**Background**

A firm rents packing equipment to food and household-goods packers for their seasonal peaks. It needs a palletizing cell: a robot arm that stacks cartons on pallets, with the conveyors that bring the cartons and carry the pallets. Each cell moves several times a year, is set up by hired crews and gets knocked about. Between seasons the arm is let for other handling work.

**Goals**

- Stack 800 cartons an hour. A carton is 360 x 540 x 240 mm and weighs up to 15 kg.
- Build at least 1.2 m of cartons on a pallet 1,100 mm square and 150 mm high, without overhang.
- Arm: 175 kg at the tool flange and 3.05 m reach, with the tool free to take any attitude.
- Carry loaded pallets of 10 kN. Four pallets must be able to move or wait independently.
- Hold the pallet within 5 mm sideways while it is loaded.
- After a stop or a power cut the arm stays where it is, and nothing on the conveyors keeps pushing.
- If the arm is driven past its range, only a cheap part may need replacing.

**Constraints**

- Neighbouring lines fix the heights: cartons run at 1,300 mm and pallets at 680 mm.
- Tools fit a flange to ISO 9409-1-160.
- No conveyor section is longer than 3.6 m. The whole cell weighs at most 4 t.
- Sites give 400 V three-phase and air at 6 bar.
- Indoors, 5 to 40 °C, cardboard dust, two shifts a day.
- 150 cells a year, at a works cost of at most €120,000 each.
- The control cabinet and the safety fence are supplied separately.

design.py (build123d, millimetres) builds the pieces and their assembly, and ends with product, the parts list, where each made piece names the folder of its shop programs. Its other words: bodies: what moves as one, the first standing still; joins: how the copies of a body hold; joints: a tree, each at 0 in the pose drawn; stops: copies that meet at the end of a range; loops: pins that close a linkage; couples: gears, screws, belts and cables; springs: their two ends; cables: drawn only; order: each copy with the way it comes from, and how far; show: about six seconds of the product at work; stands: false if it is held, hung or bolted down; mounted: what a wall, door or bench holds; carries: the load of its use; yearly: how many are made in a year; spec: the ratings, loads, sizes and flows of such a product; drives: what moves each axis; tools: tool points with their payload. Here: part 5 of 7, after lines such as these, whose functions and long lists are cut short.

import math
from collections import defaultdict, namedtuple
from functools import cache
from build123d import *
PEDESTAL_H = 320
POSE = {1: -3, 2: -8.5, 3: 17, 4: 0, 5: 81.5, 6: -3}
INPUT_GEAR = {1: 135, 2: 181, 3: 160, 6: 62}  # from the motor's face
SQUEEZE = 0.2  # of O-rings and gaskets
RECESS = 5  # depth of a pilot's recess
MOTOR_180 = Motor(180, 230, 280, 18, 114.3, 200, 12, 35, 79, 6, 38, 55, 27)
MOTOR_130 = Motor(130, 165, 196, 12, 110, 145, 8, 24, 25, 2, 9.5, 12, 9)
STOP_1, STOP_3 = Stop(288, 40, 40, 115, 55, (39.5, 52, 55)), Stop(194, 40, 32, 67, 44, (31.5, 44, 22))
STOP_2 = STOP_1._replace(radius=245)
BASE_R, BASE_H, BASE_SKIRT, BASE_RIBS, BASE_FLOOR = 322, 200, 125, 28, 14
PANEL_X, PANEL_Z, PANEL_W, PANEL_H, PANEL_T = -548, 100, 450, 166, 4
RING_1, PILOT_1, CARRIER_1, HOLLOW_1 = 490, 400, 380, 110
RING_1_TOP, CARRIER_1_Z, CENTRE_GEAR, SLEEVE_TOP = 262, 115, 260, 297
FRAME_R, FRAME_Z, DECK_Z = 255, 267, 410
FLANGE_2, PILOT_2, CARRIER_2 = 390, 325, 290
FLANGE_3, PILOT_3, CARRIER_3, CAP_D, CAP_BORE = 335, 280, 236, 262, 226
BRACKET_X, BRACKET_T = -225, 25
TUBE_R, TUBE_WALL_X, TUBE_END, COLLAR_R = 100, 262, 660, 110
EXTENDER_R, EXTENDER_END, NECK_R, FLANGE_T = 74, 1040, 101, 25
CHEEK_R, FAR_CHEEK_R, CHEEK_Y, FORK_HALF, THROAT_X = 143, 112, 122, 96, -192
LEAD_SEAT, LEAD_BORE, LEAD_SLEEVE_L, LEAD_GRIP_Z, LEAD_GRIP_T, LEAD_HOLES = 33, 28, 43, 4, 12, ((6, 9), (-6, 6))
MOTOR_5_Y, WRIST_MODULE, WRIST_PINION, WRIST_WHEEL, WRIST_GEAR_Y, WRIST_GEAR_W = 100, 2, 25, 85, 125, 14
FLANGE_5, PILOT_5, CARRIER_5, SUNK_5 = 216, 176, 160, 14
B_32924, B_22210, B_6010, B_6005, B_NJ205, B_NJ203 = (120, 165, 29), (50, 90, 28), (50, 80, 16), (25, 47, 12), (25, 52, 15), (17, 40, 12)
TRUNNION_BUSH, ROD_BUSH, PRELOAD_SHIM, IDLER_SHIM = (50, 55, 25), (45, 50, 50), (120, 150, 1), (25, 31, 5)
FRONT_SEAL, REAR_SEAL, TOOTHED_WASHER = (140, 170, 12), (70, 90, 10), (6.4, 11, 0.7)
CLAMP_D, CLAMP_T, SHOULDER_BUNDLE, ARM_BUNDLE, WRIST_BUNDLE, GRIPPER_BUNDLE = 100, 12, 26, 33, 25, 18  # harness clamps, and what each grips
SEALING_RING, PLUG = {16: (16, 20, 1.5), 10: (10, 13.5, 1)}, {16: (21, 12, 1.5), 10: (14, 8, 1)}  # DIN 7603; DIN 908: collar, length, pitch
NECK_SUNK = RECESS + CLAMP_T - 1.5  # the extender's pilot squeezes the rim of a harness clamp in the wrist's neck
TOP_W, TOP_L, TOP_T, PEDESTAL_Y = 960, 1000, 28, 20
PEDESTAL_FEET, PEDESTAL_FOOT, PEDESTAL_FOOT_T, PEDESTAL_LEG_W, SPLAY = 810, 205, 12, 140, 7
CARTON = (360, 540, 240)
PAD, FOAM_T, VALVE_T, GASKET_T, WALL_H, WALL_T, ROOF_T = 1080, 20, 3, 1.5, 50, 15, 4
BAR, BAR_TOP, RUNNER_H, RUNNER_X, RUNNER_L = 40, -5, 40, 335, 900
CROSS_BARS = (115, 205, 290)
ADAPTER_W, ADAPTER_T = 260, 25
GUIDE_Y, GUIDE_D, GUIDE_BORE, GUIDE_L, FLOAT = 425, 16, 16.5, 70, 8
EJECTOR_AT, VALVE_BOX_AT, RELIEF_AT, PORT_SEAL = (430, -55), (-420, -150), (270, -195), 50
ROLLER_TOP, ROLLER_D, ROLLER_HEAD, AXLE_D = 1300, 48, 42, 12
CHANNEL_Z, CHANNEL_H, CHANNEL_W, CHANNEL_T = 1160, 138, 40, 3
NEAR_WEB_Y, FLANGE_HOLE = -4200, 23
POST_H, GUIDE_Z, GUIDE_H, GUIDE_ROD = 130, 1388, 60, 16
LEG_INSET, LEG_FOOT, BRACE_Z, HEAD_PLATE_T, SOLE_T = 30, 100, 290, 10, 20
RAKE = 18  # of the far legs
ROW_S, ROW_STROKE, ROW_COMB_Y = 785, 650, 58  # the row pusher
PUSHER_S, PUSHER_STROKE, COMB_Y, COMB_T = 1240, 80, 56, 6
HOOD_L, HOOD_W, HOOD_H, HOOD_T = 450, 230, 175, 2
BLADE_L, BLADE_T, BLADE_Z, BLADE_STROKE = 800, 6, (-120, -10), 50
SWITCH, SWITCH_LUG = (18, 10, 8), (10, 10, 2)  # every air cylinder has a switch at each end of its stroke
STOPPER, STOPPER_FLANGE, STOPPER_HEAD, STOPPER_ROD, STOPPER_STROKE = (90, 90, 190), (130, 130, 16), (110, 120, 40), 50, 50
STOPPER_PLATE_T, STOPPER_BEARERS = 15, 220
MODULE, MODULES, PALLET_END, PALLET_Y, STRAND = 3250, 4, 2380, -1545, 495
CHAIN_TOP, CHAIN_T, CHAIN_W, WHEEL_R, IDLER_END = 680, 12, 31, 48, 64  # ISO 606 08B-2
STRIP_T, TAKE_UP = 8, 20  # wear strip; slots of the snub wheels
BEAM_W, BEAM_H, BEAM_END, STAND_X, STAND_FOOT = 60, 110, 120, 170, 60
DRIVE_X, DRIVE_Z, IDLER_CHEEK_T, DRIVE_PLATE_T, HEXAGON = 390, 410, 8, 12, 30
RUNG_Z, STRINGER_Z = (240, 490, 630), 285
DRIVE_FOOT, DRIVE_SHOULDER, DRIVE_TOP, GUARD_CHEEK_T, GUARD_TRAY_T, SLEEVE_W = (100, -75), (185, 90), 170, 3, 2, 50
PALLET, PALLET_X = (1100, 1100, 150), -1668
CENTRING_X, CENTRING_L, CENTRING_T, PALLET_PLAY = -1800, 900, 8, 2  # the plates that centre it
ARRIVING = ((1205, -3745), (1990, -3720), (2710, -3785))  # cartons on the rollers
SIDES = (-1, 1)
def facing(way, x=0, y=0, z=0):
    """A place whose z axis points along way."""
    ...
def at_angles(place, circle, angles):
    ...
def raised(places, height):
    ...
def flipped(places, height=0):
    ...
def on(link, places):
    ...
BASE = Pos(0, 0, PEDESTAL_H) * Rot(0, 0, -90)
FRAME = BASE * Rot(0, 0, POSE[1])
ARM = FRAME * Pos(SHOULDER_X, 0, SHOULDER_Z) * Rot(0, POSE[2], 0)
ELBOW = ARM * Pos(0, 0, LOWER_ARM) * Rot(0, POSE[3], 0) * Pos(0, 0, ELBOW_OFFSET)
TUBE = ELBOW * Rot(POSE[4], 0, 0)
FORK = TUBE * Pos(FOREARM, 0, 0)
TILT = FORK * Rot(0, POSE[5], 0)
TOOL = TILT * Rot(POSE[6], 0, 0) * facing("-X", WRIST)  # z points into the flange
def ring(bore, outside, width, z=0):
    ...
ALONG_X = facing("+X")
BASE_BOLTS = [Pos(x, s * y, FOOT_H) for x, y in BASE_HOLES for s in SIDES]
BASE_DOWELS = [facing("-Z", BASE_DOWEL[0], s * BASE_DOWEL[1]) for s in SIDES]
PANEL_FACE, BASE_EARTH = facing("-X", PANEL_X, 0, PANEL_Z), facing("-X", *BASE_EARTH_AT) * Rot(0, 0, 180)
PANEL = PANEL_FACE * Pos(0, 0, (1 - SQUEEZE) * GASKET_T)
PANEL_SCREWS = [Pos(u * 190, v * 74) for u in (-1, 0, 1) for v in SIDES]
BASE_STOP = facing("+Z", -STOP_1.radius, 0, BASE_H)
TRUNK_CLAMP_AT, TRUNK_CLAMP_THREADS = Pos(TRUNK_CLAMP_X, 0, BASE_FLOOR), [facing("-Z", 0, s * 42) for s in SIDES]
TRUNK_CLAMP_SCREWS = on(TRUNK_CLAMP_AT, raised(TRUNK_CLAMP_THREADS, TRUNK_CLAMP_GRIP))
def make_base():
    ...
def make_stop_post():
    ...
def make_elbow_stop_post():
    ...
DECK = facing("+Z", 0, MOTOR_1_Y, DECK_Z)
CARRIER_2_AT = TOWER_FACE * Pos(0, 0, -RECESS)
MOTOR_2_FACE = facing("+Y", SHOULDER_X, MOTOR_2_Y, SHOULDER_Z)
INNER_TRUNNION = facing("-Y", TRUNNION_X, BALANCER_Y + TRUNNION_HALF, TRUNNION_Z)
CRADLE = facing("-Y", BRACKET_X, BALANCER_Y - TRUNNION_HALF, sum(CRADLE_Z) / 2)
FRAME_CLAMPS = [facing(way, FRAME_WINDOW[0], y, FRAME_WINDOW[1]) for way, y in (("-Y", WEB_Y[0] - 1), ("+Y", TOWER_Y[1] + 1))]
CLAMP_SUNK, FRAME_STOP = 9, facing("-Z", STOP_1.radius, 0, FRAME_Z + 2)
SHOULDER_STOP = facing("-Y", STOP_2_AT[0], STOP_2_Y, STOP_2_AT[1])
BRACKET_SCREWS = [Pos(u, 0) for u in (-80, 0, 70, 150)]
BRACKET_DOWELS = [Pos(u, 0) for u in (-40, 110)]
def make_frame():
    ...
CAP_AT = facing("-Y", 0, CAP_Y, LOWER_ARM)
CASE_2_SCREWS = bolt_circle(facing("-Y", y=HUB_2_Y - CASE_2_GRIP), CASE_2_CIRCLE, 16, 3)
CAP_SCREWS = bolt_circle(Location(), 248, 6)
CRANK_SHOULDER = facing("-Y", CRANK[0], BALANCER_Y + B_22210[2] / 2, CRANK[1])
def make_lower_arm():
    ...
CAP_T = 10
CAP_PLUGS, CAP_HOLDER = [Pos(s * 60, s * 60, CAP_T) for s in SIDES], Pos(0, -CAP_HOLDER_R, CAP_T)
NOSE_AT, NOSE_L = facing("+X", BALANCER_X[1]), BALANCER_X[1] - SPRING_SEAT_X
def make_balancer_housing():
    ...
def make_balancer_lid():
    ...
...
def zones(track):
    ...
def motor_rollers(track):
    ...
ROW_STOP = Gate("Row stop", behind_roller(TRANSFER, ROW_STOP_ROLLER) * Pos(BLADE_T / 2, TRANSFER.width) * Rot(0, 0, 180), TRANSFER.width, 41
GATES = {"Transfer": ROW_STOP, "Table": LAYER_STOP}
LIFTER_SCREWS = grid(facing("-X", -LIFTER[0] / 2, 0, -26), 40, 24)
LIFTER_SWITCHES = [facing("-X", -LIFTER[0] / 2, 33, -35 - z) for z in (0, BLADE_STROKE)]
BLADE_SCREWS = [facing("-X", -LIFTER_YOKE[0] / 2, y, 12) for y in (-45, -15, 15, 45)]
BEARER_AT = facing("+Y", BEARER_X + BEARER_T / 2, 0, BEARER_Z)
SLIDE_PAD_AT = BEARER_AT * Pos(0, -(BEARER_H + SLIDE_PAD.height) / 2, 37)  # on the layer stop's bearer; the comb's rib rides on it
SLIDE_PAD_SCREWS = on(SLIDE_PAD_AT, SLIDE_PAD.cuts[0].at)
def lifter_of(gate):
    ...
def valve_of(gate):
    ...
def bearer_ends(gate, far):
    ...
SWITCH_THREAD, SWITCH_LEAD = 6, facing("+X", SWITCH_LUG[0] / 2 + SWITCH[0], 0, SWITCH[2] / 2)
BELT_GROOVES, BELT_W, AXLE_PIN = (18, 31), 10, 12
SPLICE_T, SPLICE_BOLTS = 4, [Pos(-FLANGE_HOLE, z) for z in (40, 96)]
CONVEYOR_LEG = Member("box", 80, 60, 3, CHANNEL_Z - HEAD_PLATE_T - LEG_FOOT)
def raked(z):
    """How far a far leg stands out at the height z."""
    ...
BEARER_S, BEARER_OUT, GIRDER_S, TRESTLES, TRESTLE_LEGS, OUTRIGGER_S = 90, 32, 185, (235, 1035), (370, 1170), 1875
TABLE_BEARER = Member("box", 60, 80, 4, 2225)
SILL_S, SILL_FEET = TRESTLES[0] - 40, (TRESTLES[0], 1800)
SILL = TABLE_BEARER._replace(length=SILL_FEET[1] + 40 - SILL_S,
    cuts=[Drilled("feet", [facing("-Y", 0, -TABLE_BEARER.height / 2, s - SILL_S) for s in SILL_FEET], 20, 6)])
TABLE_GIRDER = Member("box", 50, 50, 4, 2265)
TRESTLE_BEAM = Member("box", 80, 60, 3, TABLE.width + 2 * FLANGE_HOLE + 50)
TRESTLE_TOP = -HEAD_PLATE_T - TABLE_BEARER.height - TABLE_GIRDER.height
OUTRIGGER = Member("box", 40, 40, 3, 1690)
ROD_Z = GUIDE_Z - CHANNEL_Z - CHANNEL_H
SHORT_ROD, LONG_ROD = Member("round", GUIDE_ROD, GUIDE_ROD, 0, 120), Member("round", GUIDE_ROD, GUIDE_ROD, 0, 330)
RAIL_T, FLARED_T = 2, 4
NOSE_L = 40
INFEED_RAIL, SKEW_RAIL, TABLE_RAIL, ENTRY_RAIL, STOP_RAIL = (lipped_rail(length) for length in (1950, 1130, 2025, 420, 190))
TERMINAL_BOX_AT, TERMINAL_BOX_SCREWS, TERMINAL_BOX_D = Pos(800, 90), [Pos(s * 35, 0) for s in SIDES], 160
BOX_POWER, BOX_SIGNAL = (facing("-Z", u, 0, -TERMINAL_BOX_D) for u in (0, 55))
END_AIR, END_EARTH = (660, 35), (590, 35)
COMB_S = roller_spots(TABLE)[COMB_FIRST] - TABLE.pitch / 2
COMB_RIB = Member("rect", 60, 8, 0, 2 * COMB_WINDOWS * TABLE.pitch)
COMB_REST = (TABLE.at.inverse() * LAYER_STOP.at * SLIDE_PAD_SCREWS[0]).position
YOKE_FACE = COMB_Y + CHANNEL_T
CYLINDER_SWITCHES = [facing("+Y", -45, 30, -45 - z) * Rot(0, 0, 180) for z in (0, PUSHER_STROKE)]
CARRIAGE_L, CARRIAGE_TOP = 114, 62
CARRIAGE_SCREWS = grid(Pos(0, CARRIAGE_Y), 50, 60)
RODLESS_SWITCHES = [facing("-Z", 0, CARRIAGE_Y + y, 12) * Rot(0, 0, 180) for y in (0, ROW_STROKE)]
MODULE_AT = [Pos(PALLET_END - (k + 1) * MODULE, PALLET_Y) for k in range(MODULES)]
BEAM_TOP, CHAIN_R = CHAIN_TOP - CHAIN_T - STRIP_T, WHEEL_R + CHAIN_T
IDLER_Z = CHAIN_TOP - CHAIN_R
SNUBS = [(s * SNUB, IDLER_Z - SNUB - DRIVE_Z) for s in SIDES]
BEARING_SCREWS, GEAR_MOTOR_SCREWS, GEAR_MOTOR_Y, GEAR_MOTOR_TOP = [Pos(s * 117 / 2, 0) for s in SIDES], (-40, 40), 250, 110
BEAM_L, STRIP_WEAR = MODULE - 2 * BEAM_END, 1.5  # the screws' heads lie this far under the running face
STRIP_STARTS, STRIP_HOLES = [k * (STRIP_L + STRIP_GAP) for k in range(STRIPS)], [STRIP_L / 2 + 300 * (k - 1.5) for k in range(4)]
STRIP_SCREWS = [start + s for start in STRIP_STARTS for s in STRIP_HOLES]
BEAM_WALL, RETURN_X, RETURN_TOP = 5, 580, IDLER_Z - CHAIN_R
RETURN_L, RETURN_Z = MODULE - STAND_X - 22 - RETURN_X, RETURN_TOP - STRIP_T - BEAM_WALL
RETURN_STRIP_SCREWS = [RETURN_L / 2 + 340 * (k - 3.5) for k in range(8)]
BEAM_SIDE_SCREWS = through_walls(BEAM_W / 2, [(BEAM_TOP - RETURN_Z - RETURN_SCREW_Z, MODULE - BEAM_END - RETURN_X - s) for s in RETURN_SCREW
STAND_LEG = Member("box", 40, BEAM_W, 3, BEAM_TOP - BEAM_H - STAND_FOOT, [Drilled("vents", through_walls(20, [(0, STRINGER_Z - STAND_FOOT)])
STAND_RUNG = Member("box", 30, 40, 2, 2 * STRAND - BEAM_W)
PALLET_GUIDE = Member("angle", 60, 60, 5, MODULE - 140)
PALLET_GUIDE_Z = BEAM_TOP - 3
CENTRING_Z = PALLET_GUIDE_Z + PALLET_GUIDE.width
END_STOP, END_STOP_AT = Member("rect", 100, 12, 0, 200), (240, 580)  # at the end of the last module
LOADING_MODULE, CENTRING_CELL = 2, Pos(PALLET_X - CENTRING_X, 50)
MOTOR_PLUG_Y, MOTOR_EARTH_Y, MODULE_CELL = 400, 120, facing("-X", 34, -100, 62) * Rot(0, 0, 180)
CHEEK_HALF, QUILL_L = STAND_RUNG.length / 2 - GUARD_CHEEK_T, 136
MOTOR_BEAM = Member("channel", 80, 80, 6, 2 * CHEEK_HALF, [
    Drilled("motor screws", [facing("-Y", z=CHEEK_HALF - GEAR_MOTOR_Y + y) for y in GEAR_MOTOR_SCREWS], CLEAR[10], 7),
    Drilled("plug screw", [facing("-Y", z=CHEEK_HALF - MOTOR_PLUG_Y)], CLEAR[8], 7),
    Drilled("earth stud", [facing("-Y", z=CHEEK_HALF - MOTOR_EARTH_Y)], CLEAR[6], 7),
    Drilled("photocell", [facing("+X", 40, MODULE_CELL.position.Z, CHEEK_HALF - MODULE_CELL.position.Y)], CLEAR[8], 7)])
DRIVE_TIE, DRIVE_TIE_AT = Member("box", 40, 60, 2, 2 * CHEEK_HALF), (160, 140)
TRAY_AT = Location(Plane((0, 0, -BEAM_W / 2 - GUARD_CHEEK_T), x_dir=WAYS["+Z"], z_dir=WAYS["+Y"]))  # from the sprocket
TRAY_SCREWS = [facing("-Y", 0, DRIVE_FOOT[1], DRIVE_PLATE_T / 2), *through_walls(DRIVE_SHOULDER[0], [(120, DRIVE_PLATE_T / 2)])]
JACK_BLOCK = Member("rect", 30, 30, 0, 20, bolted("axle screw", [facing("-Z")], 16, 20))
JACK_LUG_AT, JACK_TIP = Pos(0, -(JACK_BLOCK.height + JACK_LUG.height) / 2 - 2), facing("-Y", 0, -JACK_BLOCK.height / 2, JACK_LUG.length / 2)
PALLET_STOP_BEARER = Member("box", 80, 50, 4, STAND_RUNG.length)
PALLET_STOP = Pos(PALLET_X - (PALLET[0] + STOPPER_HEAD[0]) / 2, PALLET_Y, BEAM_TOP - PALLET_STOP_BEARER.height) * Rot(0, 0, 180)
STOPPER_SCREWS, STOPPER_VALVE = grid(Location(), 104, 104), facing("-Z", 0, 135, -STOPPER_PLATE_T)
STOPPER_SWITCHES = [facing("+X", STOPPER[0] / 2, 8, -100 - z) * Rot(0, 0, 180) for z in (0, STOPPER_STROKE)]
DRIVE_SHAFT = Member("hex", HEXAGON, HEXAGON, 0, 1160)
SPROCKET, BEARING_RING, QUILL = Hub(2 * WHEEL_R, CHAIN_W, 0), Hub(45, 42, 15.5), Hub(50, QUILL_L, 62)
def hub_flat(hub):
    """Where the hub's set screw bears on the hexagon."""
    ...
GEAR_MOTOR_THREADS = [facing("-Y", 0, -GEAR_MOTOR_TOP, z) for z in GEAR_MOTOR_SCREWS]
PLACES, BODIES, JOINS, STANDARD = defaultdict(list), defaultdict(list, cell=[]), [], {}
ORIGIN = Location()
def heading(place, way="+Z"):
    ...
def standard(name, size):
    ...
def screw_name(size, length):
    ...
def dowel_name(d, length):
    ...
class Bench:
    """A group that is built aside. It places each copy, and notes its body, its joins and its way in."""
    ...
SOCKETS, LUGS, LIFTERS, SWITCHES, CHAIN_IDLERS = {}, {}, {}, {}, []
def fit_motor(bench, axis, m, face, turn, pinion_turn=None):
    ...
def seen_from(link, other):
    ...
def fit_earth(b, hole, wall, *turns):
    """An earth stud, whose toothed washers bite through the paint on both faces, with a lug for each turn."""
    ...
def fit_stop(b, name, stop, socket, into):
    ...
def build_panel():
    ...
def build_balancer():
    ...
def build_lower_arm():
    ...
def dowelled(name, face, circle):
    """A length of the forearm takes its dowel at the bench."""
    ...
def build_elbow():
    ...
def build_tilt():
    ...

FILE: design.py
def build_wrist():
    b, idler = Bench("wrist", "forearm", FORK), Bench("wrist idler", "wrist idler", FORK * IDLER_AT)
    b.put("Neck clamp", raised([WRIST_FACE], -NECK_SUNK), 25, press=b.put("Wrist housing"))
    b.mount(build_tilt(), "+X", 300)
    carrier, gear_z = seen_from(FORK, TILT) * NEAR_CHEEK, WRIST_GEAR_Y - CHEEK_Y
    b.sealed("reducer 5", [("Reducer 5 case", NEAR_CHEEK), ("Reducer 5 carrier", carrier, "tilt"), ("Reducer 5 input", NEAR_CHEEK, "wrist wheel")],
        [(PILOT_5 + 3, NEAR_CHEEK * facing("-Z", z=-SUNK_5))], 70)
    b.put("Journal", raised([FAR_CHEEK], -SUNK_5), 50)  # it lines the tilt housing up before the reducer is screwed tight
    b.screws(6, 20, on(FAR_CHEEK, raised(JOURNAL_SCREWS, JOURNAL_T - SUNK_5)))
    b.screws(8, 20, on(NEAR_CHEEK, CASE_5_SEATS))
    b.screws(10, 65, on(carrier, CARRIER_5_SEATS), "tilt")
    sleeve_at = seen_from(FORK, TILT) * LEAD_SLEEVE_AT
    sleeve = b.put("Lead sleeve", [sleeve_at], 70, body="tilt", press=["Tilt housing-1"])
    b.put("Lead grip", raised([sleeve_at], LEAD_GRIP_Z), 60, body="tilt", press=sleeve)
    fit_motor(b, 5, MOTOR_130, MOTOR_5_FACE, 180, ROTOR_5_TURN)
    b.put("Wrist wheel", raised([NEAR_CHEEK], gear_z), 20, body="wrist wheel")
    b.put("End washer", raised([NEAR_CHEEK], WRIST_WHEEL_FACE), 20, body="wrist wheel")
    b.countersunk(6, 16, raised([NEAR_CHEEK], WRIST_WHEEL_FACE + END_WASHER_T), "wrist wheel")
    wheel = idler.put("Wrist idler", [Pos(0, 0, gear_z) * Rot(0, 0, IDLER_TURN)])
    idler.bearing("6005", Pos(0, 0, IDLER_SHIM[2]), ("forearm", None), ("wrist idler", "Wrist idler"), 20, "-Z")
    idler.put("Circlip", [facing("-Z", z=IDLER_SHIM[2])], 10, snap=wheel)
    b.put("Idler shim", [IDLER_AT], 25)
    b.mount(idler, "+Z", 25)
    b.put("Idler axle", [IDLER_AT], 30)
    b.screws(10, 30, raised([IDLER_AT], IDLER_SCREW_SEAT))
    b.put("Lead coupler", COUPLERS, 20)
    b.screws(6, 12, [at * COUPLER_SCREW for at in COUPLERS])
    for name, cheek, drop in (("Wrist gear cover", NEAR_CHEEK, NEAR_DROP), ("Wrist cable cover", FAR_CHEEK, FAR_DROP)):
        b.put(name, [cheek], 30)
        b.screws(6, 20, on(cheek, raised(cheek_screws(drop), WRIST_COVER_GRIP)))
    b.plugs(10, [NEAR_CHEEK * WRIST_PLUG])
    for name, port in zip(("Air inlet", "Signal connector"), WRIST_PORTS):
        b.put(name, [FAR_CHEEK * port], 30)
    return b

def build_gripper_frame():
    b, level = Bench("gripper frame", "flange", TOOL), BAR_TOP - BAR / 2
    adapter = b.put("Flange adapter")
    across = lambda spots: [facing("+X", -CROSS_BAR.length / 2, s * y, level) for y in spots for s in SIDES]
    inner = b.put("Cross bar", across(CROSS_BARS[:1]), 50, "+Y", weld=adapter)
    sides = b.put("Side bar", [facing("+Y", s * RUNNER_X, -SIDE_BAR.length / 2, level) for s in SIDES], 50, "-Y")
    outer = b.put("Cross bar", across(CROSS_BARS[1:]), 50, "+Y")
    runners = b.put("Runner", [facing("+Y", s * RUNNER_X, -RUNNER_L / 2, RUNNER_TOP - RUNNER_H / 2) for s in SIDES], 50, "+Y", weld=sides)
    plates = b.put("Tie plate", [Pos(0, s * TIE_PLATE_AT[0], TIE_PLATE_AT[1]) for s in SIDES], 50)
    weld_all(inner + outer, sides)
    weld_all(plates, runners)
    for place, way, under in zip(FRAME_BLOCKS, ("+Y", "+X", "+Z"), (inner[:1] + outer[:1], adapter, outer[1::2])):
        weld_all(b.put("Frame block", [place], 50, way), under)
    b.put("Hose holder", [HOSE_HOLDER], 20)
    b.put("Guide bush", raised(GUIDES, FLOAT), 80, press=[runners[k // 2] for k in range(4)])
    for name, tube, tubes in (("Side bar", SIDE_BAR, sides), ("Runner", RUNNER, runners)):
        starts = [seen_from(TOOL, place) for place in PLACES[name]]
        b.put(f"{name} plug", flipped(starts) + raised(starts, tube.length), 20, press=tubes)
    return b


def weld_all(copies, others):
    JOINS.extend([copy, other, "weld"] for copy in copies for other in others)


def build_pad():
    b, level = Bench("vacuum pad", "pad", TOOL), WALL_FOOT + WALL_H / 2
    roof = b.put("Chamber roof", [Pos(0, 0, ROOF_TOP - ROOF_T)])
    b.put("Chamber rail", [facing("+X", -CHAMBER_RAIL.length / 2, s * GUIDE_Y, RAIL_TOP - BAR / 2) for s in SIDES], 50, "+Y", weld=roof)
    walls = [b.put("Chamber wall", [Rot(0, 0, 90 * k) * facing("+X", -PAD / 2, WALL_AT, level)], 60, "-Y", weld=roof) for k in range(4)]
    for k, wall in enumerate(walls):
        weld_all(wall, walls[k - 1])
    b.put("Roof boss", flipped(ROOF_HOLES, ROOF_TOP - ROOF_T), 60, weld=roof)
    ribs = b.put("Chamber rib", [facing("+X", -CHAMBER_RIB.length / 2, s * y, level) for y in RIBS for s in SIDES], 60, "-Y", weld=roof)
    weld_all(ribs, walls[1] + walls[3])
    b.put("Relief valve", [Pos(*RELIEF_AT, ROOF_TOP)], 20)
    b.put("Panel nut", [facing("-Z", *RELIEF_AT, ROOF_TOP - ROOF_T)], 60)
    b.put("Chamber gasket", [Pos(0, 0, WALL_FOOT - (1 - SQUEEZE / 2) * GASKET_T)], 20, "-Z")
    valves = b.put("Valve plate", [Pos(0, 0, VALVE_Z)], 20, "-Z")
    b.screws(6, 16, flipped(PAD_SCREWS, VALVE_Z))
    ply = b.put("Foam pad", [Pos(0, 0, FOAM_Z + FOAM_T / 2)], 30, "-Z", glue=valves)
    b.put("Foam pad", [Pos(0, 0, FOAM_Z)], 30, "-Z", glue=ply)
    for name, at, screws in (("Ejector", EJECTOR_AT, EJECTOR_SCREWS), ("Valve box", VALVE_BOX_AT, VALVE_BOX_SCREWS)):
        b.sealed(name.lower(), [(name, Pos(*at, ROOF_TOP))], [(PORT_SEAL, facing("-Z", *at, ROOF_TOP))], 50)
        b.screws(5, 16, on(Pos(*at, ROOF_TOP + 6), screws))
    return b


def build_robot():
    b = Bench("robot", "cell", BASE)
    fit_stop(b, "Stop", STOP_1, BASE_STOP, b.put("Base"))
    b.steps.append({"put": [b.lay("Trunk clamp", TRUNK_CLAMP_AT)], "path": [[0, 0, 30], [300 * v for v in heading(BASE, "-X")]]})
    b.screws(8, 16, TRUNK_CLAMP_SCREWS)
    b.sealed("reducer 1", [("Reducer 1 case", ORIGIN), ("Reducer 1 carrier", Rot(0, 0, POSE[1]), "frame")], [(PILOT_1 + 6, facing("-Z", z=BASE_H)),
        (CARRIER_1 - 20, Pos(0, 0, FRAME_Z + RECESS), "frame"), (HOLLOW_1 + 10, Pos(0, 0, SLEEVE_TOP), "frame")], 150)
    b.screws(12, 70, CASE_1_SEATS)
    lug = raised([BASE_EARTH], TOOTHED_WASHER[2])
    b.put("Toothed washer", [BASE_EARTH], 40)
    b.put("Earth lug", lug, 40)
    b.screws(6, 12, raised(lug, LUG_T))
    LUGS["base"] = on(BASE, lug)
    b.put("Panel gasket", raised([PANEL_FACE], -SQUEEZE / 2 * GASKET_T), 20)
    b.mount(build_panel(), "+Z", 60)
    b.screws(6, 16, on(PANEL, raised(PANEL_SCREWS, PANEL_T)))

    b.body, b.at = "frame", FRAME
    aside = Bench("frame", "frame", FRAME)
    frame = aside.put("Frame")
    aside.put("Stop post", raised([FRAME_STOP], -STOP_1.sunk), STOP_1.length, press=frame)
    fit_stop(aside, "Stop", STOP_2, SHOULDER_STOP, frame)
    aside.put("Trunnion bush", raised([INNER_TRUNNION], -TRUNNION_BUSH[2]), 30, press=frame)
    aside.dowels(16, 40, on(CRADLE, BRACKET_DOWELS), 19, frame)
    b.mount(aside, "+Z", 120)
    b.screws(16, 180, CARRIER_1_SEATS)  # the base is bolted to trestles for this
    for name, window in zip(("Harness clamp", "Small harness clamp"), FRAME_CLAMPS):
        b.put(name, raised([window], -CLAMP_SUNK), 25, press=frame)
    b.sealed("reducer 2", [("Reducer 2 carrier", CARRIER_2_AT), ("Reducer 2 case", CARRIER_2_AT * Rot(0, 0, -POSE[2]), "lower arm")],
        [(CARRIER_2 - 16, CARRIER_2_AT * facing("-Z")), (PILOT_2 + 6, CARRIER_2_AT * Pos(0, 0, FACE_2), "lower arm")], 50)
    b.screws(16, 140, on(CARRIER_2_AT, CARRIER_2_SEATS))
    b.put("Reducer 2 lid", [CARRIER_2_AT * Rot(0, 0, -POSE[2])], 20, body="lower arm")
    fit_motor(b, 1, MOTOR_180, DECK, 0)
    fit_motor(b, 2, MOTOR_180, MOTOR_2_FACE, -90)
    b.mount(build_lower_arm(), "-Y", 60)
    b.screws(12, 50, on(seen_from(FRAME, ARM), CASE_2_SCREWS), "lower arm")
    b.mount(build_balancer(), "-Y", 400)
    bracket = Bench("trunnion bracket", "frame", FRAME * CRADLE)
    bracket.put("Trunnion bush", [Pos(*BRACKET_EYE)], 30, press=bracket.put("Trunnion bracket"))
    b.mount(bracket, "+Z", 40)
    b.screws(20, 55, on(CRADLE, raised(BRACKET_SCREWS, BRACKET_T)))

    b.body, b.at = "lower arm", ARM
    b.put("Crank washer", raised([CRANK_SHOULDER], B_22210[2]), 20)
    b.screws(12, 25, raised([CRANK_SHOULDER], B_22210[2] + WASHER_T))
    b.mount(build_elbow(), "+Y", 200)
    b.screws(16, 130, on(seen_from(ARM, ELBOW) * CARRIER_3_AT, CARRIER_3_SEATS), "elbow")
    b.o_ring(CAP_BORE, CAP_AT)
    b.put("Elbow cap", [CAP_AT], 20)
    b.screws(6, 20, on(CAP_AT, raised(CAP_SCREWS, CAP_T)))
    b.plugs(16, on(CAP_AT, CAP_PLUGS))
    b.put("Large harness holder", [CAP_AT * CAP_HOLDER], 20)

    b.body, b.at = "forearm", TUBE
    b.mount(dowelled("Extender", NECK_FACE, NECK_CIRCLE), "+X", 30)
    b.reach_in(screw_name(12, 45), at_angles(facing("+X", TUBE_END + FLANGE_T), COLLAR_CIRCLE, JOINT_ANGLES), 60, ORIGIN)
    b.mount(build_wrist(), "+X", 30)
    b.reach_in(screw_name(12, 50), at_angles(facing("-X", EXTENDER_END - FLANGE_T), NECK_CIRCLE, JOINT_ANGLES), 60, ORIGIN)
    return b


def build_pedestal():
    b, corner = Bench("pedestal", "cell"), -PEDESTAL_FEET / 2
    top = b.put("Pedestal top", [TOP_AT])
    legs = b.put("Pedestal leg", [q * Pos(corner, corner, PEDESTAL_FOOT_T) * Location(mitre_plane(SPLAYED)).inverse() for q in QUARTERS], 30, "-Z", weld=top)
    b.put("Pedestal rail", [q * facing("+X", -PEDESTAL_RAIL.length / 2, corner + 35, PEDESTAL_H - TOP_T - PEDESTAL_RAIL.height / 2) for q in QUARTERS],
        300, "-Y", weld=top)
    b.put("Pedestal foot", [q * Pos(corner, corner) for q in QUARTERS], 20, "-Z", weld=legs)
    return b


def fit_feet(b, sole, floor, height, legs):
    b.put(sole, raised(floor, height - SOLE_T), 20, "-Z", weld=legs)
    for place in floor:
        foot = Bench(f"foot {len(PLACES['Levelling foot']) + 1}", "cell", b.at * place)
        foot.put("Levelling foot")
        foot.put(standard("Thin nut M16", "ISO4035 M16"), flipped([ORIGIN], height - SOLE_T), LEG_FOOT, "-Z")
        b.mount(foot, "-Z", LEG_FOOT)


def build_stand(track, s):
    """A leg under each channel, with the brace between them."""
    b = Bench(f"{track.name.lower()} stand {s}", "cell")
    under = [side_of(track, far, s) for far in (0, 1)]
    floor = [u * Pos(0, LEG_INSET - far * raked(LEG_FOOT), -CHANNEL_Z) for far, u in enumerate(under)]
    legs = b.put("Conveyor leg", raised(floor[:1], LEG_FOOT)) + b.put("Raked leg", [floor[1] * Pos(0, 0, LEG_FOOT) * Rot(-RAKE, 0, 0)], 20)
    weld_all(b.put(f"{track.name} brace", [track.at * facing("+Y", s, LEG_INSET + CONVEYOR_LEG.height / 2, BRACE_Z - CHANNEL_Z)], 80, "+X"), legs)
    heads = b.put("Head plate", raised(under, -HEAD_PLATE_T), 20, weld=legs)
    if (track, s) == (TRANSFER, TRANSFER.feet[0][0]):
        end, box = track.at * ALONG_X, track.at * ALONG_X * TERMINAL_BOX_AT
        weld_all(b.put("End plate", [end], 20, "+Y"), heads)
        b.put("Terminal box", [box], 20, "-Z")
        b.screws(8, 16, on(box, raised(TERMINAL_BOX_SCREWS, SPLICE_T)))
        b.put("Power connector", [box * BOX_POWER], 30)
        b.screws(4, 8, on(box * BOX_POWER, raised(POWER_SCREWS, 4)))
        b.put("Signal connector", [box * BOX_SIGNAL], 30)
        b.put("Air inlet", [end * facing("-Z", *END_AIR)], 30)
        b.put("Panel nut", [end * Pos(*END_AIR, SPLICE_T)], 30)
        LUGS["end plate"] = fit_earth(b, end * facing("-Z", *END_EARTH), SPLICE_T, 0)
    fit_feet(b, "Leg sole", [q * Rot(0, 0, 180 * far) for far, q in enumerate(floor)], LEG_FOOT, legs)
    return b


def build_turner_stand():
    """The turner's near channel hangs on its splices; the far one stands on two braced legs"""
    b, under = Bench("turner stand", "cell"), [side_of(TURNER, 1, s) for s in TURNER.feet[1]]
    floor = [u * Pos(0, LEG_INSET, -CHANNEL_Z) * Rot(0, 0, 180) for u in under]
    legs = b.put("Conveyor leg", raised(floor, LEG_FOOT))
    weld_all(b.put("Stand rung", [floor[0] * facing("+X", CONVEYOR_LEG.width / 2, 0, BRACE_Z)], 80, "+X"), legs)
    b.put("Head plate", raised(under, -HEAD_PLATE_T), 20, weld=legs)
    fit_feet(b, "Leg sole", floor, LEG_FOOT, legs)
    return b


def build_table_frame():
    b, beam_z = Bench("table frame", "cell", TABLE.at), TRESTLE_TOP - TRESTLE_BEAM.height / 2
    edges = -FLANGE_HOLE, TABLE.width + FLANGE_HOLE
    girders = b.put("Table girder", [facing("+X", GIRDER_S, y, TRESTLE_TOP + TABLE_GIRDER.height / 2) for y in edges])
    beams = b.put("Trestle beam", [facing("+Y", s, (TABLE.width - TRESTLE_BEAM.length) / 2, beam_z) for s in TRESTLES], 20, "+Y")
    outrigger = b.put("Outrigger", [facing("+Y", OUTRIGGER_S, edges[1] + 25 - OUTRIGGER.length, TRESTLE_TOP - OUTRIGGER.height / 2)], 20, "+Y")
    weld_all(beams + outrigger, girders)
    bearers = b.put("Table bearer", [facing("+X", BEARER_S, y, -HEAD_PLATE_T - TABLE_BEARER.height / 2) for y in (-BEARER_OUT, TABLE.width + BEARER_OUT)],
        20, "+Y", weld=girders)
    heads = [seen_from(TABLE.at, side_of(TABLE, far, s)) for s in TABLE.feet[0] for far in (0, 1)]
    b.put("Head plate", raised(heads, -HEAD_PLATE_T), 20, weld=bearers)
    for y in TRESTLE_LEGS:
        legs = b.put("Trestle leg", [Pos(s, y, LEG_FOOT + SILL.height - CHANNEL_Z) for s in TRESTLES], 20, "-Z", weld=beams)
        sill = b.put("Sill", [facing("+X", SILL_S, y, LEG_FOOT + SILL.height / 2 - CHANNEL_Z)], 20, "-Y")
        weld_all(legs, sill)
        fit_feet(b, "Leg sole", [Pos(s, y, -CHANNEL_Z) for s in SILL_FEET], LEG_FOOT, sill)
    return b


def fit_switches(b, joint, places):
    b.put("Cylinder switch", places, 10)
    b.screws(3, 6, raised(places, SWITCH_LUG[2]))
    SWITCHES[joint] = [[("cell", b.at * place * SWITCH_LEAD)] for place in places]


def fit_pusher(b):
    cylinder, hood = TABLE.at * CYLINDER_AT, Bench("pusher hood", "cell", side_of(TABLE, 0, PUSHER_S - HOOD_L / 2) * Pos(0, 0, CHANNEL_H))
    b.put("Grommet", [TABLE.at * HOSE_WAY], 12)
    b.put("Cylinder body", [cylinder], 60, "-Z")
    b.screws(8, 16, on(cylinder, raised(CYLINDER_SCREWS, CHANNEL_T)))
    fit_switches(b, "pusher", on(cylinder, CYLINDER_SWITCHES))
    b.put("Cylinder yoke", [cylinder], 170, body="pusher")
    comb = Bench("pusher comb", "pusher", TABLE.at * Pos(0, COMB_Y + COMB_T))
    comb.put("Comb rib", [facing("+X", COMB_S, COMB_RIB.width / 2, COMB_REST.Z + COMB_RIB.height / 2)],
        20, "+X", weld=comb.put("Pusher comb", [facing("-Y", PUSHER_S)]))
    b.mount(comb, "+Y", 20)
    b.screws(8, 20, on(cylinder, raised(COMB_SCREWS, YOKE_FACE + COMB_T)), "pusher")
    hood.put("Hood end", [facing("+X", x) for x in (0, HOOD_L - HOOD_T)], HOOD_H + 5, "-Y", weld=hood.put("Pusher hood"))
    b.mount(hood, "+Z", HOOD_H + 5)
    holes = [side_of(TABLE, 0, s) * Pos(0, -FLANGE_HOLE, CHANNEL_H) for s in HOOD_SCREWS]
    b.screws(8, 16, raised(holes, HOOD_T))
    b.nuts(8, flipped(holes, -CHANNEL_T))


def fit_row_pusher(b):
    at = TRANSFER.at * Pos(ROW_S, 0)
    comb = Bench("row comb", "row pusher", at)
    b.unit([("Rodless cylinder", at), ("Rodless carriage", at, "row pusher")], 20, "+Y")
    b.screws(6, 12, on(at, raised(RODLESS_ENDS[:2], CHANNEL_T)))
    fit_switches(b, "row pusher", on(at, RODLESS_SWITCHES))
    comb.put("Comb foot", [Pos(0, 0, CARRIAGE_TOP)], 20, "+Y", weld=comb.put("Row comb", [facing("-Y", y=ROW_COMB_Y)]))  # stitch welds
    b.mount(comb, "+Z", 20)
    b.screws(6, 12, on(at, raised(CARRIAGE_SCREWS, CARRIAGE_TOP + COMB_T)), "row pusher")


def fit_stop_valve(b, place):
    b.put("Air valve", [place], 20)
    b.screws(4, 35, on(place, raised(AIR_VALVE_SCREWS, AIR_VALVE[2])))


def fit_gate(b, gate):
    """Cylinder, blade and valve of a stop go onto its bearer."""
    at, body = seen_from(b.at, gate.at), gate.name.lower()
    lifter = at * lifter_of(gate)
    LIFTERS[body] = b.unit([("Lifter body", lifter), ("Lifter yoke", lifter, body)], 20, "-X")
    b.screws(6, 60, on(lifter, LIFTER_SCREWS))
    fit_switches(b, body, on(lifter, LIFTER_SWITCHES))
    fit_stop_valve(b, at * valve_of(gate))
    b.put("Stop blade", [at * facing("+X", 0, gate.middle)], 20, "-Z", body)
    b.screws(6, 16, on(lifter, raised(BLADE_SCREWS, BLADE_T)), body)


def bearer_screws(b, gate, far):
    b.screws(6, 16, on(gate.at, raised(bearer_ends(gate, far), CHANNEL_T)))


def fit_air_units(b):
    for name, at, screws in AIR_UNITS:
        holes = on(TRANSFER.at * at, screws)
        b.put(name, [TRANSFER.at * at], 70, "-Y")
        for hole in raised(holes, AIR_VALVE[2]):
            b.reach_in(screw_name(4, 35), [hole], 105, hole * Pos(0, 1))
        b.nuts(4, flipped(holes, -CHANNEL_T))


def lengthwise(start, way=1):
    """The place of a flat rail or nose that runs from start along way."""
    return Pos(start, 0, way * GUIDE_H / 2) * Rot(0, 90 * way, 0)


Rail = namedtuple("Rail", "name track far start inset skew posts noses", defaults=(0, slice(None), ()))  # inset: from the web to the rail's face
RAILS = (
    Rail("Transfer rail", TRANSFER, 0, 0, 60), Rail("Turner rail", TURNER, 0, 0, 30), Rail("Skew rail", TURNER, 1, 1190, 287, -16),
    Rail("Infeed rail", INFEED, 0, 10, 30), Rail("Infeed rail", INFEED, 1, INFEED.length, 35),
    Rail("Table rail", TABLE, 0, 325, 40, noses=[lengthwise(-NOSE_L)]), Rail("Stop rail", TABLE, 1, 95, 10, posts=slice(1)),
    Rail("Entry rail", TABLE, 1, 705, 20, posts=slice(1, 3), noses=[lengthwise(-NOSE_L), lengthwise(ENTRY_RAIL.length + NOSE_L, -1)]))


def fit_rail(b, name, track, far, start, inset, skew, which, noses):
    """The rods are welded to the rail, slide in the posts and are locked by the screws on top."""
    rail = Bench(f"{name.lower()} {far + 1}", "cell", side_of(track, far, start) * Pos(0, inset, GUIDE_Z - CHANNEL_Z) * Rot(0, 0, skew))
    posts = [seen_from(rail.at, side_of(track, far, s) * Pos(0, -FLANGE_HOLE, CHANNEL_H)).position for s in track.posts[far][which]]
    feet, flat = [rail.at * Pos(q) for q in posts], name in ("Transfer rail", "Turner rail")
    b.put("Guide post", feet, 20)
    b.screws(8, 20, flipped(feet, -CHANNEL_T))
    strip = rail.put(name, [lengthwise(0) if flat else ORIGIN])
    rail.put("Rail nose", noses, 20, "-Z", weld=strip)
    for q in posts:
        rail.put("Long rod" if -q.Y > SHORT_ROD.length else "Short rod", [facing("-Y", q.X, -FLARED_T if flat else -RAIL_T)], 30, weld=strip)
    b.mount(rail, "+Y", 150)
    b.screws(8, 40, raised(feet, ROD_Z + GUIDE_ROD / 2 + 40))


def fit_side(b, track, far):
    cells = [side_of(track, far, s) * Pos(0, -FLANGE_HOLE, CHANNEL_H) for s in track.cells[far]]
    b.put("Photocell", cells, 20)
    b.screws(8, 16, flipped(cells, -CHANNEL_T))
    for rail in RAILS:
        if rail.track is track and rail.far == far:
            fit_rail(b, *rail)


Roller = namedtuple("Roller", "body place axle tube belt")  # belt: the one to the next roller
ROLLER_ZONES = []


def fit_rollers(b, track):
    """A motor roller lies in the middle of each zone, and a belt joins each roller to the next. The table's first two are lagged with rubber."""
    name, motors = track.name, motor_rollers(track)
    places, parts = [track.at * facing("+Y", s, 0, ROLLER_Z) for s in roller_spots(track)], []
    bodies = [f"{name.lower()} drive {motors.index(k) + 1}" if k in motors else f"{name.lower()} roller {k + 1}" for k in range(track.rollers)]
    for k, (place, body) in enumerate(zip(places, bodies)):
        kind = "Rubber" if track is TABLE and k < 2 else name
        axle, tube = ("roller motor", "drive roller") if k in motors else ("roller axle", "roller")
        parts += [(f"{kind} {axle}", place), (f"{kind} {tube}", place, body)]
    laid_in = b.unit(parts, 80)
    belts = {k: b.lay(f"Roller belt {track.pitch}", places[k] * Pos(0, 0, BELT_GROOVES[k % 2])) for zone in zones(track) for k in zone[:-1]}
    b.steps.append({"put": list(belts.values()), "in_place": "wound"})  # each is stretched over its two rollers as they go in
    ROLLER_ZONES.extend([Roller(bodies[k], places[k], *laid_in[2 * k:2 * k + 2], belts.get(k)) for k in zone] for zone in zones(track))
    return [places[k] for k in motors]


SPLICES = {"Transfer": (TRANSFER.length - SPLICE_T,), "Turner": (0, TURNER.length - SPLICE_T), "Infeed": (0,), "Table": ()}


def fit_plug(b, hole, wall):
    b.put("Field plug", raised([hole], wall), 60)
    b.screws(8, 16, flipped([hole]))


def build_bed(track):
    b, name, gate = Bench(f"{track.name.lower()} bed", "cell"), track.name, GATES.get(track.name)
    near = b.put(f"{name} near channel", [side_of(track, 0)])
    b.put("Splice plate", [track.at * facing("+X", s) for s in SPLICES[name]], 50, "-X", weld=near)
    ties = [track.at * facing("+Y", s, 0, TIE_Z) for s in track.ties]
    b.put(f"{name} tie", ties, 20)
    b.screws(8, 20, flipped(ties, -CHANNEL_T))
    fit_side(b, track, 0)
    if gate:
        b.put(f"{gate.name} bearer", [gate.at * BEARER_AT], 60, "+Y")
        bearer_screws(b, gate, gate is ROW_STOP)
        fit_gate(b, gate)
    if track is TABLE:
        b.put("Slide pad", [gate.at * SLIDE_PAD_AT], 20, "-Y")
        b.countersunk(5, 16, on(gate.at, SLIDE_PAD_SCREWS))
        fit_pusher(b)
    elif track is TRANSFER:
        fit_row_pusher(b)
    motors = fit_rollers(b, track)
    if track is TURNER:
        side = Bench("turner far side", "cell", track.at)
        side.put("Sensor bar", [facing("-X", 0, track.width, CHANNEL_H)], 20, weld=side.put("Turner far channel", [seen_from(track.at, side_of(track, 1))]))
        b.mount(side, "+Y", 20)
    else:
        b.put(f"{name} far channel", [side_of(track, 1)], 20, "-Y")
    b.screws(8, 20, raised(ties, track.width + CHANNEL_T))
    if gate:
        bearer_screws(b, gate, gate is not ROW_STOP)
    b.put(standard("Thin nut M12", "ISO4035 M12"), raised(motors, track.width + CHANNEL_T), 20)
    if track is TRANSFER:
        b.screws(6, 12, on(track.at * Pos(ROW_S, 0), raised(RODLESS_ENDS[2:], CHANNEL_T)))
        fit_air_units(b)
    fit_plug(b, side_of(track, 1) * Pos(*FIELD_PLUG), CHANNEL_T)
    fit_side(b, track, 1)
    return b


def fit_pallet_stop(b, beams):
    at, bearer = seen_from(b.at, PALLET_STOP), PALLET_STOP_BEARER
    bearers = b.put("Pallet stop bearer", [at * facing("+Y", s * STOPPER_BEARERS / 2, -bearer.length / 2, bearer.height / 2) for s in SIDES], 120, "+Y")
    weld_all(bearers, beams + b.put("Stopper plate", raised([at], -STOPPER_PLATE_T), 20, "-Z"))
    b.unit([("Stopper body", at), ("Stopper head", at, "pallet stop")], STOPPER[2] + 60)
    b.screws(12, 30, on(at, flipped(STOPPER_SCREWS, -STOPPER_PLATE_T)))
    fit_switches(b, "pallet stop", on(at, STOPPER_SWITCHES))
    fit_stop_valve(b, at * STOPPER_VALVE)


def fit_drive_frame(b, sprockets, beams):
    """The guard cheeks, and what is welded between them."""
    cheeks = b.put("Guard cheek", raised(sprockets, -BEAM_W / 2 - GUARD_CHEEK_T), 20, "-Z", weld=beams)
    trough = b.put("Motor beam", [facing("-Y", DRIVE_X, CHEEK_HALF, DRIVE_Z + GEAR_MOTOR_TOP)], 200, "-Y")
    weld_all(trough + b.put("Drive tie", [facing("-Y", DRIVE_X, CHEEK_HALF, DRIVE_Z) * Pos(*DRIVE_TIE_AT)], 60, "+X"), cheeks)
    hanger = b.put("Sleeve hanger", [Pos(DRIVE_X, 40, DRIVE_Z + SLEEVE_W / 2)], 20, "-Z", weld=trough)
    weld_all(b.put("Long sleeve", [facing("+Y", DRIVE_X, -CHEEK_HALF, DRIVE_Z)], 110, "+Y"), cheeks[:1] + hanger)
    b.put("Short sleeve", [facing("-Y", DRIVE_X, CHEEK_HALF, DRIVE_Z)], 20, weld=cheeks[1:])

def fit_chain_return(b, beam):
    trough = Bench(f"return trough {len(PLACES['Return trough']) + 1}", "cell", b.at * facing("+X", RETURN_X, beam.position.Y, RETURN_Z))
    trough.put("Return trough")
    trough.put("Return strip", [Pos(0, BEAM_WALL + STRIP_T / 2)], 30, "+Y")
    trough.countersunk(6, 12, [facing("+Y", 0, BEAM_WALL + STRIP_T - STRIP_WEAR, s) for s in RETURN_STRIP_SCREWS])
    path = [[-62, 0, 0], [0, 0, -200], [0, math.copysign(200, beam.position.Y), 0]]  # the strip's end slides over the far leg
    b.steps += [{"group": trough.name, "steps": trough.steps}, {"put": ["@" + trough.name], "path": path}]
    b.screws(6, 12, on(beam, BEAM_SIDE_SCREWS))


def fit_pallet_guides(b, k, beams):
    """A guide along the far side."""
    guide = facing("+X", 0, STRAND + BEAM_W / 2 + PALLET_GUIDE.width, PALLET_GUIDE_Z) * Rot(0, 0, 90)
    guides = b.put("Pallet guide", [Pos((MODULE - PALLET_GUIDE.length) / 2, 0) * guide], 20, "+X", weld=beams[1:])
    if k == MODULES:
        b.put("End stop", [Pos(END_STOP_AT[0], s * (STAND_RUNG.length - END_STOP.height) / 2, END_STOP_AT[1]) for s in SIDES], 100, weld=beams)
    if k == LOADING_MODULE:
        start = seen_from(b.at, Pos(CENTRING_X, PALLET_Y))
        far, near = (start * Pos(0, -s * (PALLET[1] / 2 + PALLET_PLAY), CENTRING_Z) for s in SIDES)
        guides += b.put("Short guide", [start * Pos(CENTRING_L, 0) * Rot(0, 0, 180) * guide], 20, "+X", weld=beams[:1])
        b.put("Centring plate", [far], 20, weld=guides[:1])
        b.put("Centring plate", flipped([near], CENTRING_T), 20, "-Z", weld=guides[1:])
        fit_pallet_stop(b, beams)
        b.put("Photocell", raised([far * CENTRING_CELL * Rot(0, 0, 180)], CENTRING_T), 20)
        b.screws(8, 20, flipped([far * CENTRING_CELL]))


def fit_chain_idler(b, place, path):
    body = f"chain idler {len(PLACES['Chain idler']) + 1}"
    wheel = b.lay("Chain idler", place, body)
    b.steps.append({"put": [b.lay("Chain idler axle", place), wheel], "path": path})
    return body, wheel, Pos((b.at * place).position)


def build_module(k):
    b, drive = Bench(f"pallet module {k}", "cell", MODULE_AT[k - 1]), f"chain drive {k}"
    stands, inside = (STAND_X, MODULE - STAND_X), -STAND_RUNG.length / 2
    outward = lambda x, z: [facing("-Y", x, -STRAND, z), facing("+Y", x, STRAND, z)]
    strands = [facing("-X", MODULE - BEAM_END, s * STRAND, BEAM_TOP) for s in SIDES]
    sprockets = [q * Rot(0, 0, turn) for q, turn in zip(outward(DRIVE_X, DRIVE_Z), (0, 180))]
    beams = b.put("Chain beam", strands)
    fit_drive_frame(b, sprockets, beams)
    floor = [Pos(x, s * STRAND) for x in stands for s in SIDES]
    legs = b.put("Stand leg", raised(floor, STAND_FOOT), 20, "-Z", weld=beams)
    for x, pair in zip(stands, (legs[:2], legs[2:])):
        *lower, top = b.put("Stand rung", [facing("+Y", x, inside, z) for z in RUNG_Z], 60, "-X")
        weld_all(lower, pair)
        weld_all([top], beams)
    for s, pair in zip(SIDES, (legs[::2], legs[1::2])):
        weld_all(b.put("Stringer", [facing("+X", STAND_X + STAND_LEG.width / 2, s * STRAND, STRINGER_Z)], 60, "+X"), pair)
    fit_feet(b, "Stand sole", floor, STAND_FOOT, legs)
    ends = outward(IDLER_END, IDLER_Z) + [q * Rot(0, 0, 180) for q in outward(MODULE - IDLER_END, IDLER_Z)]
    b.put("Idler cheek", [Pos(x, s * STRAND, IDLER_Z) * Rot(0, 0, turn) * facing("-Y", y=y) for x, turn in ((IDLER_END, 0), (MODULE - IDLER_END, 180))
        for y in (-BEAM_W / 2, BEAM_W / 2 + IDLER_CHEEK_T) for s in SIDES], 40, "-X", weld=beams)
    snubs = [q * Pos(-s * u, v) for u, v in SNUBS for s, q in zip(SIDES, sprockets)]
    slots = raised(snubs, BEAM_W / 2 + DRIVE_PLATE_T)
    b.put("Jack lug", [q * JACK_LUG_AT for q in slots], 20, weld=b.put("Drive plate", raised(sprockets, BEAM_W / 2), 20, weld=beams))
    fit_pallet_guides(b, k, beams)
    b.put("Wear strip", [facing("+X", BEAM_END + x, s * STRAND, BEAM_TOP) for x in STRIP_STARTS for s in SIDES], 20, "+Y")
    b.countersunk(6, 12, [Pos(MODULE - BEAM_END - x, s * STRAND, BEAM_TOP + STRIP_T - STRIP_WEAR) for x in STRIP_SCREWS for s in SIDES])
    for strand in strands:
        fit_chain_return(b, strand)
    idlers = [fit_chain_idler(b, q, path=[[100 * v for v in heading(q, "-X")]]) for q in ends]
    idlers += [fit_chain_idler(b, q, path=[[0, 0, -100], [350, 0, 0]]) for q in snubs]
    seats = raised(raised(ends, BEAM_W / 2) + flipped(ends, -BEAM_W / 2), IDLER_CHEEK_T)
    b.put(standard("Washer M16", "ISO7089 M16"), seats, 10)
    b.screws(16, 30, raised(seats, 3))
    b.put("Jack block", slots, 20)
    b.screws(16, 50, raised(slots, JACK_BLOCK.length))
    b.screws(8, 40, raised([q * JACK_TIP for q in slots], 40))
    hanger = facing("+Y", DRIVE_X, GEAR_MOTOR_Y, DRIVE_Z)
    b.unit([("Gear motor", hanger), ("Gear motor quill", hanger, drive)], 60, "+Y")
    b.screws(10, 25, on(hanger, raised(GEAR_MOTOR_THREADS, MOTOR_BEAM.wall)))
    trough = Pos(DRIVE_X, 0, DRIVE_Z + GEAR_MOTOR_TOP)
    fit_plug(b, trough * Pos(0, MOTOR_PLUG_Y), MOTOR_BEAM.wall)
    LUGS[drive] = fit_earth(b, trough * Pos(0, MOTOR_EARTH_Y, MOTOR_BEAM.wall), MOTOR_BEAM.wall, 90)
    b.put("Photocell", [trough * MODULE_CELL], 50, "+Y")
    b.screws(8, 20, flipped([trough * MODULE_CELL], -MOTOR_BEAM.wall))
    set_screw, on_rings = standard("Set screw M6x8", "ISO4026 M6x8"), []
    for q in raised(sprockets, BEAM_W / 2 + DRIVE_PLATE_T):
        inner = q * Pos(0, 0, BEARING_RING.length / 2 + 1)
        b.unit([("Flange bearing", q), ("Flange bearing ring", inner, drive)], 20)
        on_rings.append(inner * hub_flat(BEARING_RING))
        b.screws(12, 25, on(q, raised(BEARING_SCREWS, 13)))
    hubs = [q * Rot(0, 0, s * 120) for s, q in zip(SIDES, sprockets)]  # their set screws point past the stringers
    wheels = [b.lay("Sprocket", q, drive) for q in hubs]
    b.steps += [{"put": [wheel], "path": [[0, 0, -30], [250, 0, 0], [0, 200 * s, 0]]} for s, wheel in zip(SIDES, wheels)]
    b.put("Drive shaft", [facing("+Y", DRIVE_X, -DRIVE_SHAFT.length / 2, DRIVE_Z)], DRIVE_SHAFT.length + 20, body=drive)
    b.put(set_screw, raised([hanger * hub_flat(QUILL), *on_rings], 8), 40, body=drive)
    for hub in hubs:
        b.reach_in(set_screw, raised([hub * hub_flat(SPROCKET)], 8), 150, Pos(DRIVE_X, 0, DRIVE_Z), drive)
    chains = [b.lay("Chain", facing("-Y", 0, s * STRAND)) for s in SIDES]
    b.steps.append({"put": chains, "in_place": "threaded"})
    b.put("Guard tray", [q * TRAY_AT for q in sprockets], 150, "+X")
    b.screws(5, 12, [q * screw for q in raised(sprockets, BEAM_W / 2) for screw in raised(TRAY_SCREWS, GUARD_TRAY_T)])
    for n, (body, wheel, at) in enumerate(idlers):
        CHAIN_IDLERS.append((at, {"follows": body, "drive": drive, "between": [wheel, wheels[n % 2]], "belt": chains[n % 2], "crossed": n >= len(ends)}))
    return b


def build_cell():
    b = Bench("cell", "cell")
    b.mount(build_pedestal(), "+Z", 50)
    b.mount(build_robot(), "+Z", 50)
    for dowel in b.reach_in(dowel_name(20, 50), on(BASE, flipped(BASE_DOWELS, TOP_T - 5)), 70, BASE):
        JOINS.append([dowel, "Pedestal top-1", "press"])
    b.reach_in(standard("Washer M20", "ISO7089 M20"), on(BASE, BASE_BOLTS), 20, BASE)
    b.reach_in(screw_name(20, 60), on(BASE, raised(BASE_BOLTS, 3)), 85, BASE)
    b.mount(build_gripper_frame(), "-Z", 30)
    b.screws(12, 40, on(TOOL, raised(TOOL_HOLES, ADAPTER_T)), "flange")
    b.put("Float spring", on(TOOL, GUIDES), 40, "-Z", "flange")
    b.mount(build_pad(), "-Z", 150)
    b.put("Guide screw", on(TOOL, GUIDES), 100, body="pad")
    for k in range(1, MODULES + 1):
        b.mount(build_module(k), "+Z", 50)
    b.mount(build_table_frame(), "-X", 1400)
    for track in TRACKS:
        for stand in [build_turner_stand()] if track is TURNER else [build_stand(track, s) for s in track.feet[0] if track is not TABLE]:
            b.mount(stand, "+Z", 50)
        b.mount(build_bed(track), "+Z", 150)
        for foot in (side_of(track, far, s) for far in (0, 1) for s in track.feet[far]):
            for seat in (foot * Pos(k * FOOT_BOLTS / 2, -FLANGE_HOLE, CHANNEL_T) for k in SIDES):
                b.reach_in(screw_name(8, 12), [seat], 14, seat * Pos(0, FLANGE_HOLE))
    splices = [track.at * ALONG_X * bolt for track in (TURNER, INFEED) for bolt in SPLICE_BOLTS]
    b.screws(8, 20, raised(splices, SPLICE_T))
    b.nuts(8, flipped(splices, -SPLICE_T))
    pallet = b.put("Pallet", [Pos(PALLET_X, PALLET_Y, CHAIN_TOP)], 50, rests=["Chain-3"])
    JOINS.append([*pallet, "Chain-4", "rests"])
    b.put("Carton layer", [Pos(PALLET_X, PALLET_Y, CHAIN_TOP + PALLET[2])], 150, rests=pallet)
    b.put("Carton layer", [TOOL * Pos(0, 0, FOAM_Z - CARTON[2])], 20, "-Z", "pad")
    for k, at in enumerate(ARRIVING, 1):
        b.put("Carton", [Pos(*at, ROLLER_TOP)], 150, body=f"carton {k}")
    return b


CELL = build_cell()


def copies(name, shape):
    return [place * shape for place in PLACES[name]]


if __name__ == "__main__":
    assembly = Compound(children=[
        *copies("Pedestal top", make_pedestal_top()),  # Pedestal top
        *copies("Pedestal leg", make_pedestal_leg()),  # Pedestal leg
        *copies("Pedestal rail", make_pedestal_rail()),  # Pedestal rail
        *copies("Pedestal foot", make_pedestal_foot()),  # Pedestal foot
        *copies("Base", make_base()),  # Base
        *copies("Stop post", make_stop_post()),  # Stop post
        *copies("Stop buffer", ring(*STOP_1.buffer)),  # Stop buffer
        *copies("Trunk clamp", make_trunk_clamp()),  # Trunk clamp
        *copies("O-ring 406", o_ring(406)),  # O-ring 406
        *copies("Reducer 1 case", make_reducer_1_case()),  # Reducer 1 case
        *copies("Reducer 1 carrier", make_reducer_1_carrier()),  # Reducer 1 carrier
        *copies("Screw M12x70", cap_screw(12, 70)),  # Screw M12x70
        *copies("Connector plate", make_connector_plate()),  # Connector plate
        *copies("Power connector", make_power_connector()),  # Power connector
        *copies("Screw M4x8", cap_screw(4, 8)),  # Screw M4x8
        *copies("Signal connector", make_signal_connector()),  # Signal connector
        *copies("Air inlet", make_air_inlet()),  # Air inlet
        *copies("Panel nut", nut(20, 24, 4)),  # Panel nut
        *copies("Screw M6x16", cap_screw(6, 16)),  # Screw M6x16
        *copies("Toothed washer", ring(*TOOTHED_WASHER)),  # Toothed washer
        *copies("Earth lug", make_earth_lug()),  # Earth lug
        *copies("Lock nut M6", nut(6, 10, 5.2, 7)),  # Lock nut M6
        *copies("Release button", make_release_button()),  # Release button
        *copies("Lamp lens", make_lamp_lens()),  # Lamp lens
        *copies("Panel gasket", make_panel_gasket()),  # Panel gasket
        *copies("Standoff", make_standoff()),  # Standoff
        *copies("Measuring board", make_measuring_board()),  # Measuring board
        *copies("Release board", make_release_board()),  # Release board
        *copies("Screw M3x6", cap_screw(3, 6)),  # Screw M3x6
        *copies("Screw M6x12", cap_screw(6, 12)),  # Screw M6x12
        *copies("O-ring 360", o_ring(360)),  # O-ring 360
        *copies("O-ring 120", o_ring(120)),  # O-ring 120
        *copies("Frame", make_frame()),  # Frame
        *copies("Screw M16x180", cap_screw(16, 180)),  # Screw M16x180
        *copies("Trunnion bush", wrapped_bush(TRUNNION_BUSH)),  # Trunnion bush
        *copies("Harness clamp", harness_clamp(ARM_BUNDLE)),  # Harness clamp
        *copies("Small harness clamp", harness_clamp(SHOULDER_BUNDLE)),  # Small harness clamp
        *copies("O-ring 274", o_ring(274)),  # O-ring 274
        *copies("Reducer 2 carrier", make_reducer_2_carrier()),  # Reducer 2 carrier
        *copies("Reducer 2 case", make_reducer_2_case()),  # Reducer 2 case
        *copies("Screw M16x140", cap_screw(16, 140)),  # Screw M16x140
        *copies("Reducer 2 lid", make_reducer_2_lid()),  # Reducer 2 lid
        *copies("Motor 1 stator", motor_stator(MOTOR_180)),  # Motor 1 stator
        *copies("Motor 1 brake", motor_brake(MOTOR_180)),  # Motor 1 brake
        *copies("Motor 1 resolver", motor_resolver(MOTOR_180)),  # Motor 1 resolver
        *copies("Motor 1 rotor", motor_rotor(MOTOR_180)),  # Motor 1 rotor
        *copies("Reducer 1 input", input_gear(MOTOR_180, INPUT_GEAR[1])),  # Reducer 1 input
        *copies("Screw M8x20", cap_screw(8, 20)),  # Screw M8x20
        *copies("O-ring 117", o_ring(117)),  # O-ring 117
        *copies("Screw M12x40", cap_screw(12, 40)),  # Screw M12x40
        *copies("Motor 2 stator", motor_stator(MOTOR_180)),  # Motor 2 stator
        *copies("Motor 2 brake", motor_brake(MOTOR_180)),  # Motor 2 brake
        *copies("Motor 2 resolver", motor_resolver(MOTOR_180)),  # Motor 2 resolver
        *copies("Motor 2 rotor", motor_rotor(MOTOR_180)),  # Motor 2 rotor
        *copies("Reducer 2 input", input_gear(MOTOR_180, INPUT_GEAR[2])),  # Reducer 2 input
        *copies("Lower arm", make_lower_arm()),  # Lower arm
        *copies("Sealing ring 16", ring(*SEALING_RING[16])),  # Sealing ring 16
        *copies("Oil plug M16", screw_plug(16)),  # Oil plug M16
        *copies("O-ring 283", o_ring(283)),  # O-ring 283
        *copies("Reducer 3 case", make_reducer_3_case()),  # Reducer 3 case
        *copies("Reducer 3 carrier", make_reducer_3_carrier()),  # Reducer 3 carrier
        *copies("Screw M12x35", cap_screw(12, 35)),  # Screw M12x35
        *copies("O-ring 331", o_ring(331)),  # O-ring 331
        *copies("Screw M12x50", cap_screw(12, 50)),  # Screw M12x50
        *copies("Balancer housing", make_balancer_housing()),  # Balancer housing
        *copies("Rod guide", make_rod_guide()),  # Rod guide
        *copies("Spring seat", make_spring_seat()),  # Spring seat
        *copies("Rod bush", wrapped_bush(ROD_BUSH)),  # Rod bush
        *copies("Trunnion ring", make_trunnion_ring()),  # Trunnion ring
        *copies("Outer spring", make_outer_spring()),  # Outer spring
        *copies("Middle spring", make_middle_spring()),  # Middle spring
        *copies("Inner spring", make_inner_spring()),  # Inner spring
        *copies("Balancer rod", make_balancer_rod()),  # Balancer rod
        *copies("Balancer piston", make_balancer_piston()),  # Balancer piston
        *copies("Screw M20x45", cap_screw(20, 45)),  # Screw M20x45
        *copies("Stud M20x60", ring(0, 20, -60)),  # Stud M20x60
        *copies("Balancer lid", make_balancer_lid()),  # Balancer lid
        *copies("Screw M10x55", cap_screw(10, 55)),  # Screw M10x55
        *copies("Screw M10x30", cap_screw(10, 30)),  # Screw M10x30
        *copies("Rod eye", make_rod_eye()),  # Rod eye
        *copies("Bearing 22210 inner", inner_ring(B_22210) + rolling_row(B_22210)),  # Bearing 22210 inner
        *copies("Bearing 22210 outer", outer_ring(B_22210) - rolling_row(B_22210, 0.05)),  # Bearing 22210 outer
        *copies("Dowel 16x40", dowel(16, 40)),  # Dowel 16x40
        *copies("Trunnion bracket", make_trunnion_bracket()),  # Trunnion bracket
        *copies("Screw M20x55", cap_screw(20, 55)),  # Screw M20x55
        *copies("Crank washer", make_crank_washer()),  # Crank washer
        *copies("Screw M12x25", cap_screw(12, 25)),  # Screw M12x25
        *copies("O-ring 220", o_ring(220)),  # O-ring 220
        *copies("Elbow housing", make_elbow_housing()),  # Elbow housing
        *copies("Elbow stop post", make_elbow_stop_post()),  # Elbow stop post
        *copies("Elbow stop buffer", ring(*STOP_3.buffer)),  # Elbow stop buffer
        *copies("Bearing 32924 inner", taper_cone()),  # Bearing 32924 inner
        *copies("Bearing 32924 outer", taper_cup()),  # Bearing 32924 outer
        *copies("Front seal", lip_seal(FRONT_SEAL)),  # Front seal
        *copies("Hollow shaft", make_hollow_shaft()),  # Hollow shaft
        *copies("Dowel 12x22", dowel(12, 22)),  # Dowel 12x22
        *copies("Forearm tube", make_forearm_tube()),  # Forearm tube
        *copies("Bearing NJ203 inner", nj_inner(B_NJ203)),  # Bearing NJ203 inner
        *copies("Bearing NJ203 outer", nj_outer(B_NJ203)),  # Bearing NJ203 outer
        *copies("Bearing NJ205 inner", nj_inner(B_NJ205)),  # Bearing NJ205 inner
        *copies("Bearing NJ205 outer", nj_outer(B_NJ205)),  # Bearing NJ205 outer
        *copies("Second pinion", make_second_pinion()),  # Second pinion
        *copies("Key 6x6", tight_key(KEY_22)),  # Key 6x6
        *copies("First wheel", make_first_wheel()),  # First wheel
        *copies("Final wheel", make_final_wheel()),  # Final wheel
        *copies("Cable tube", make_cable_tube()),  # Cable tube
        *copies("Preload shim", ring(*PRELOAD_SHIM)),  # Preload shim
        *copies("Final pinion", make_final_pinion()),  # Final pinion
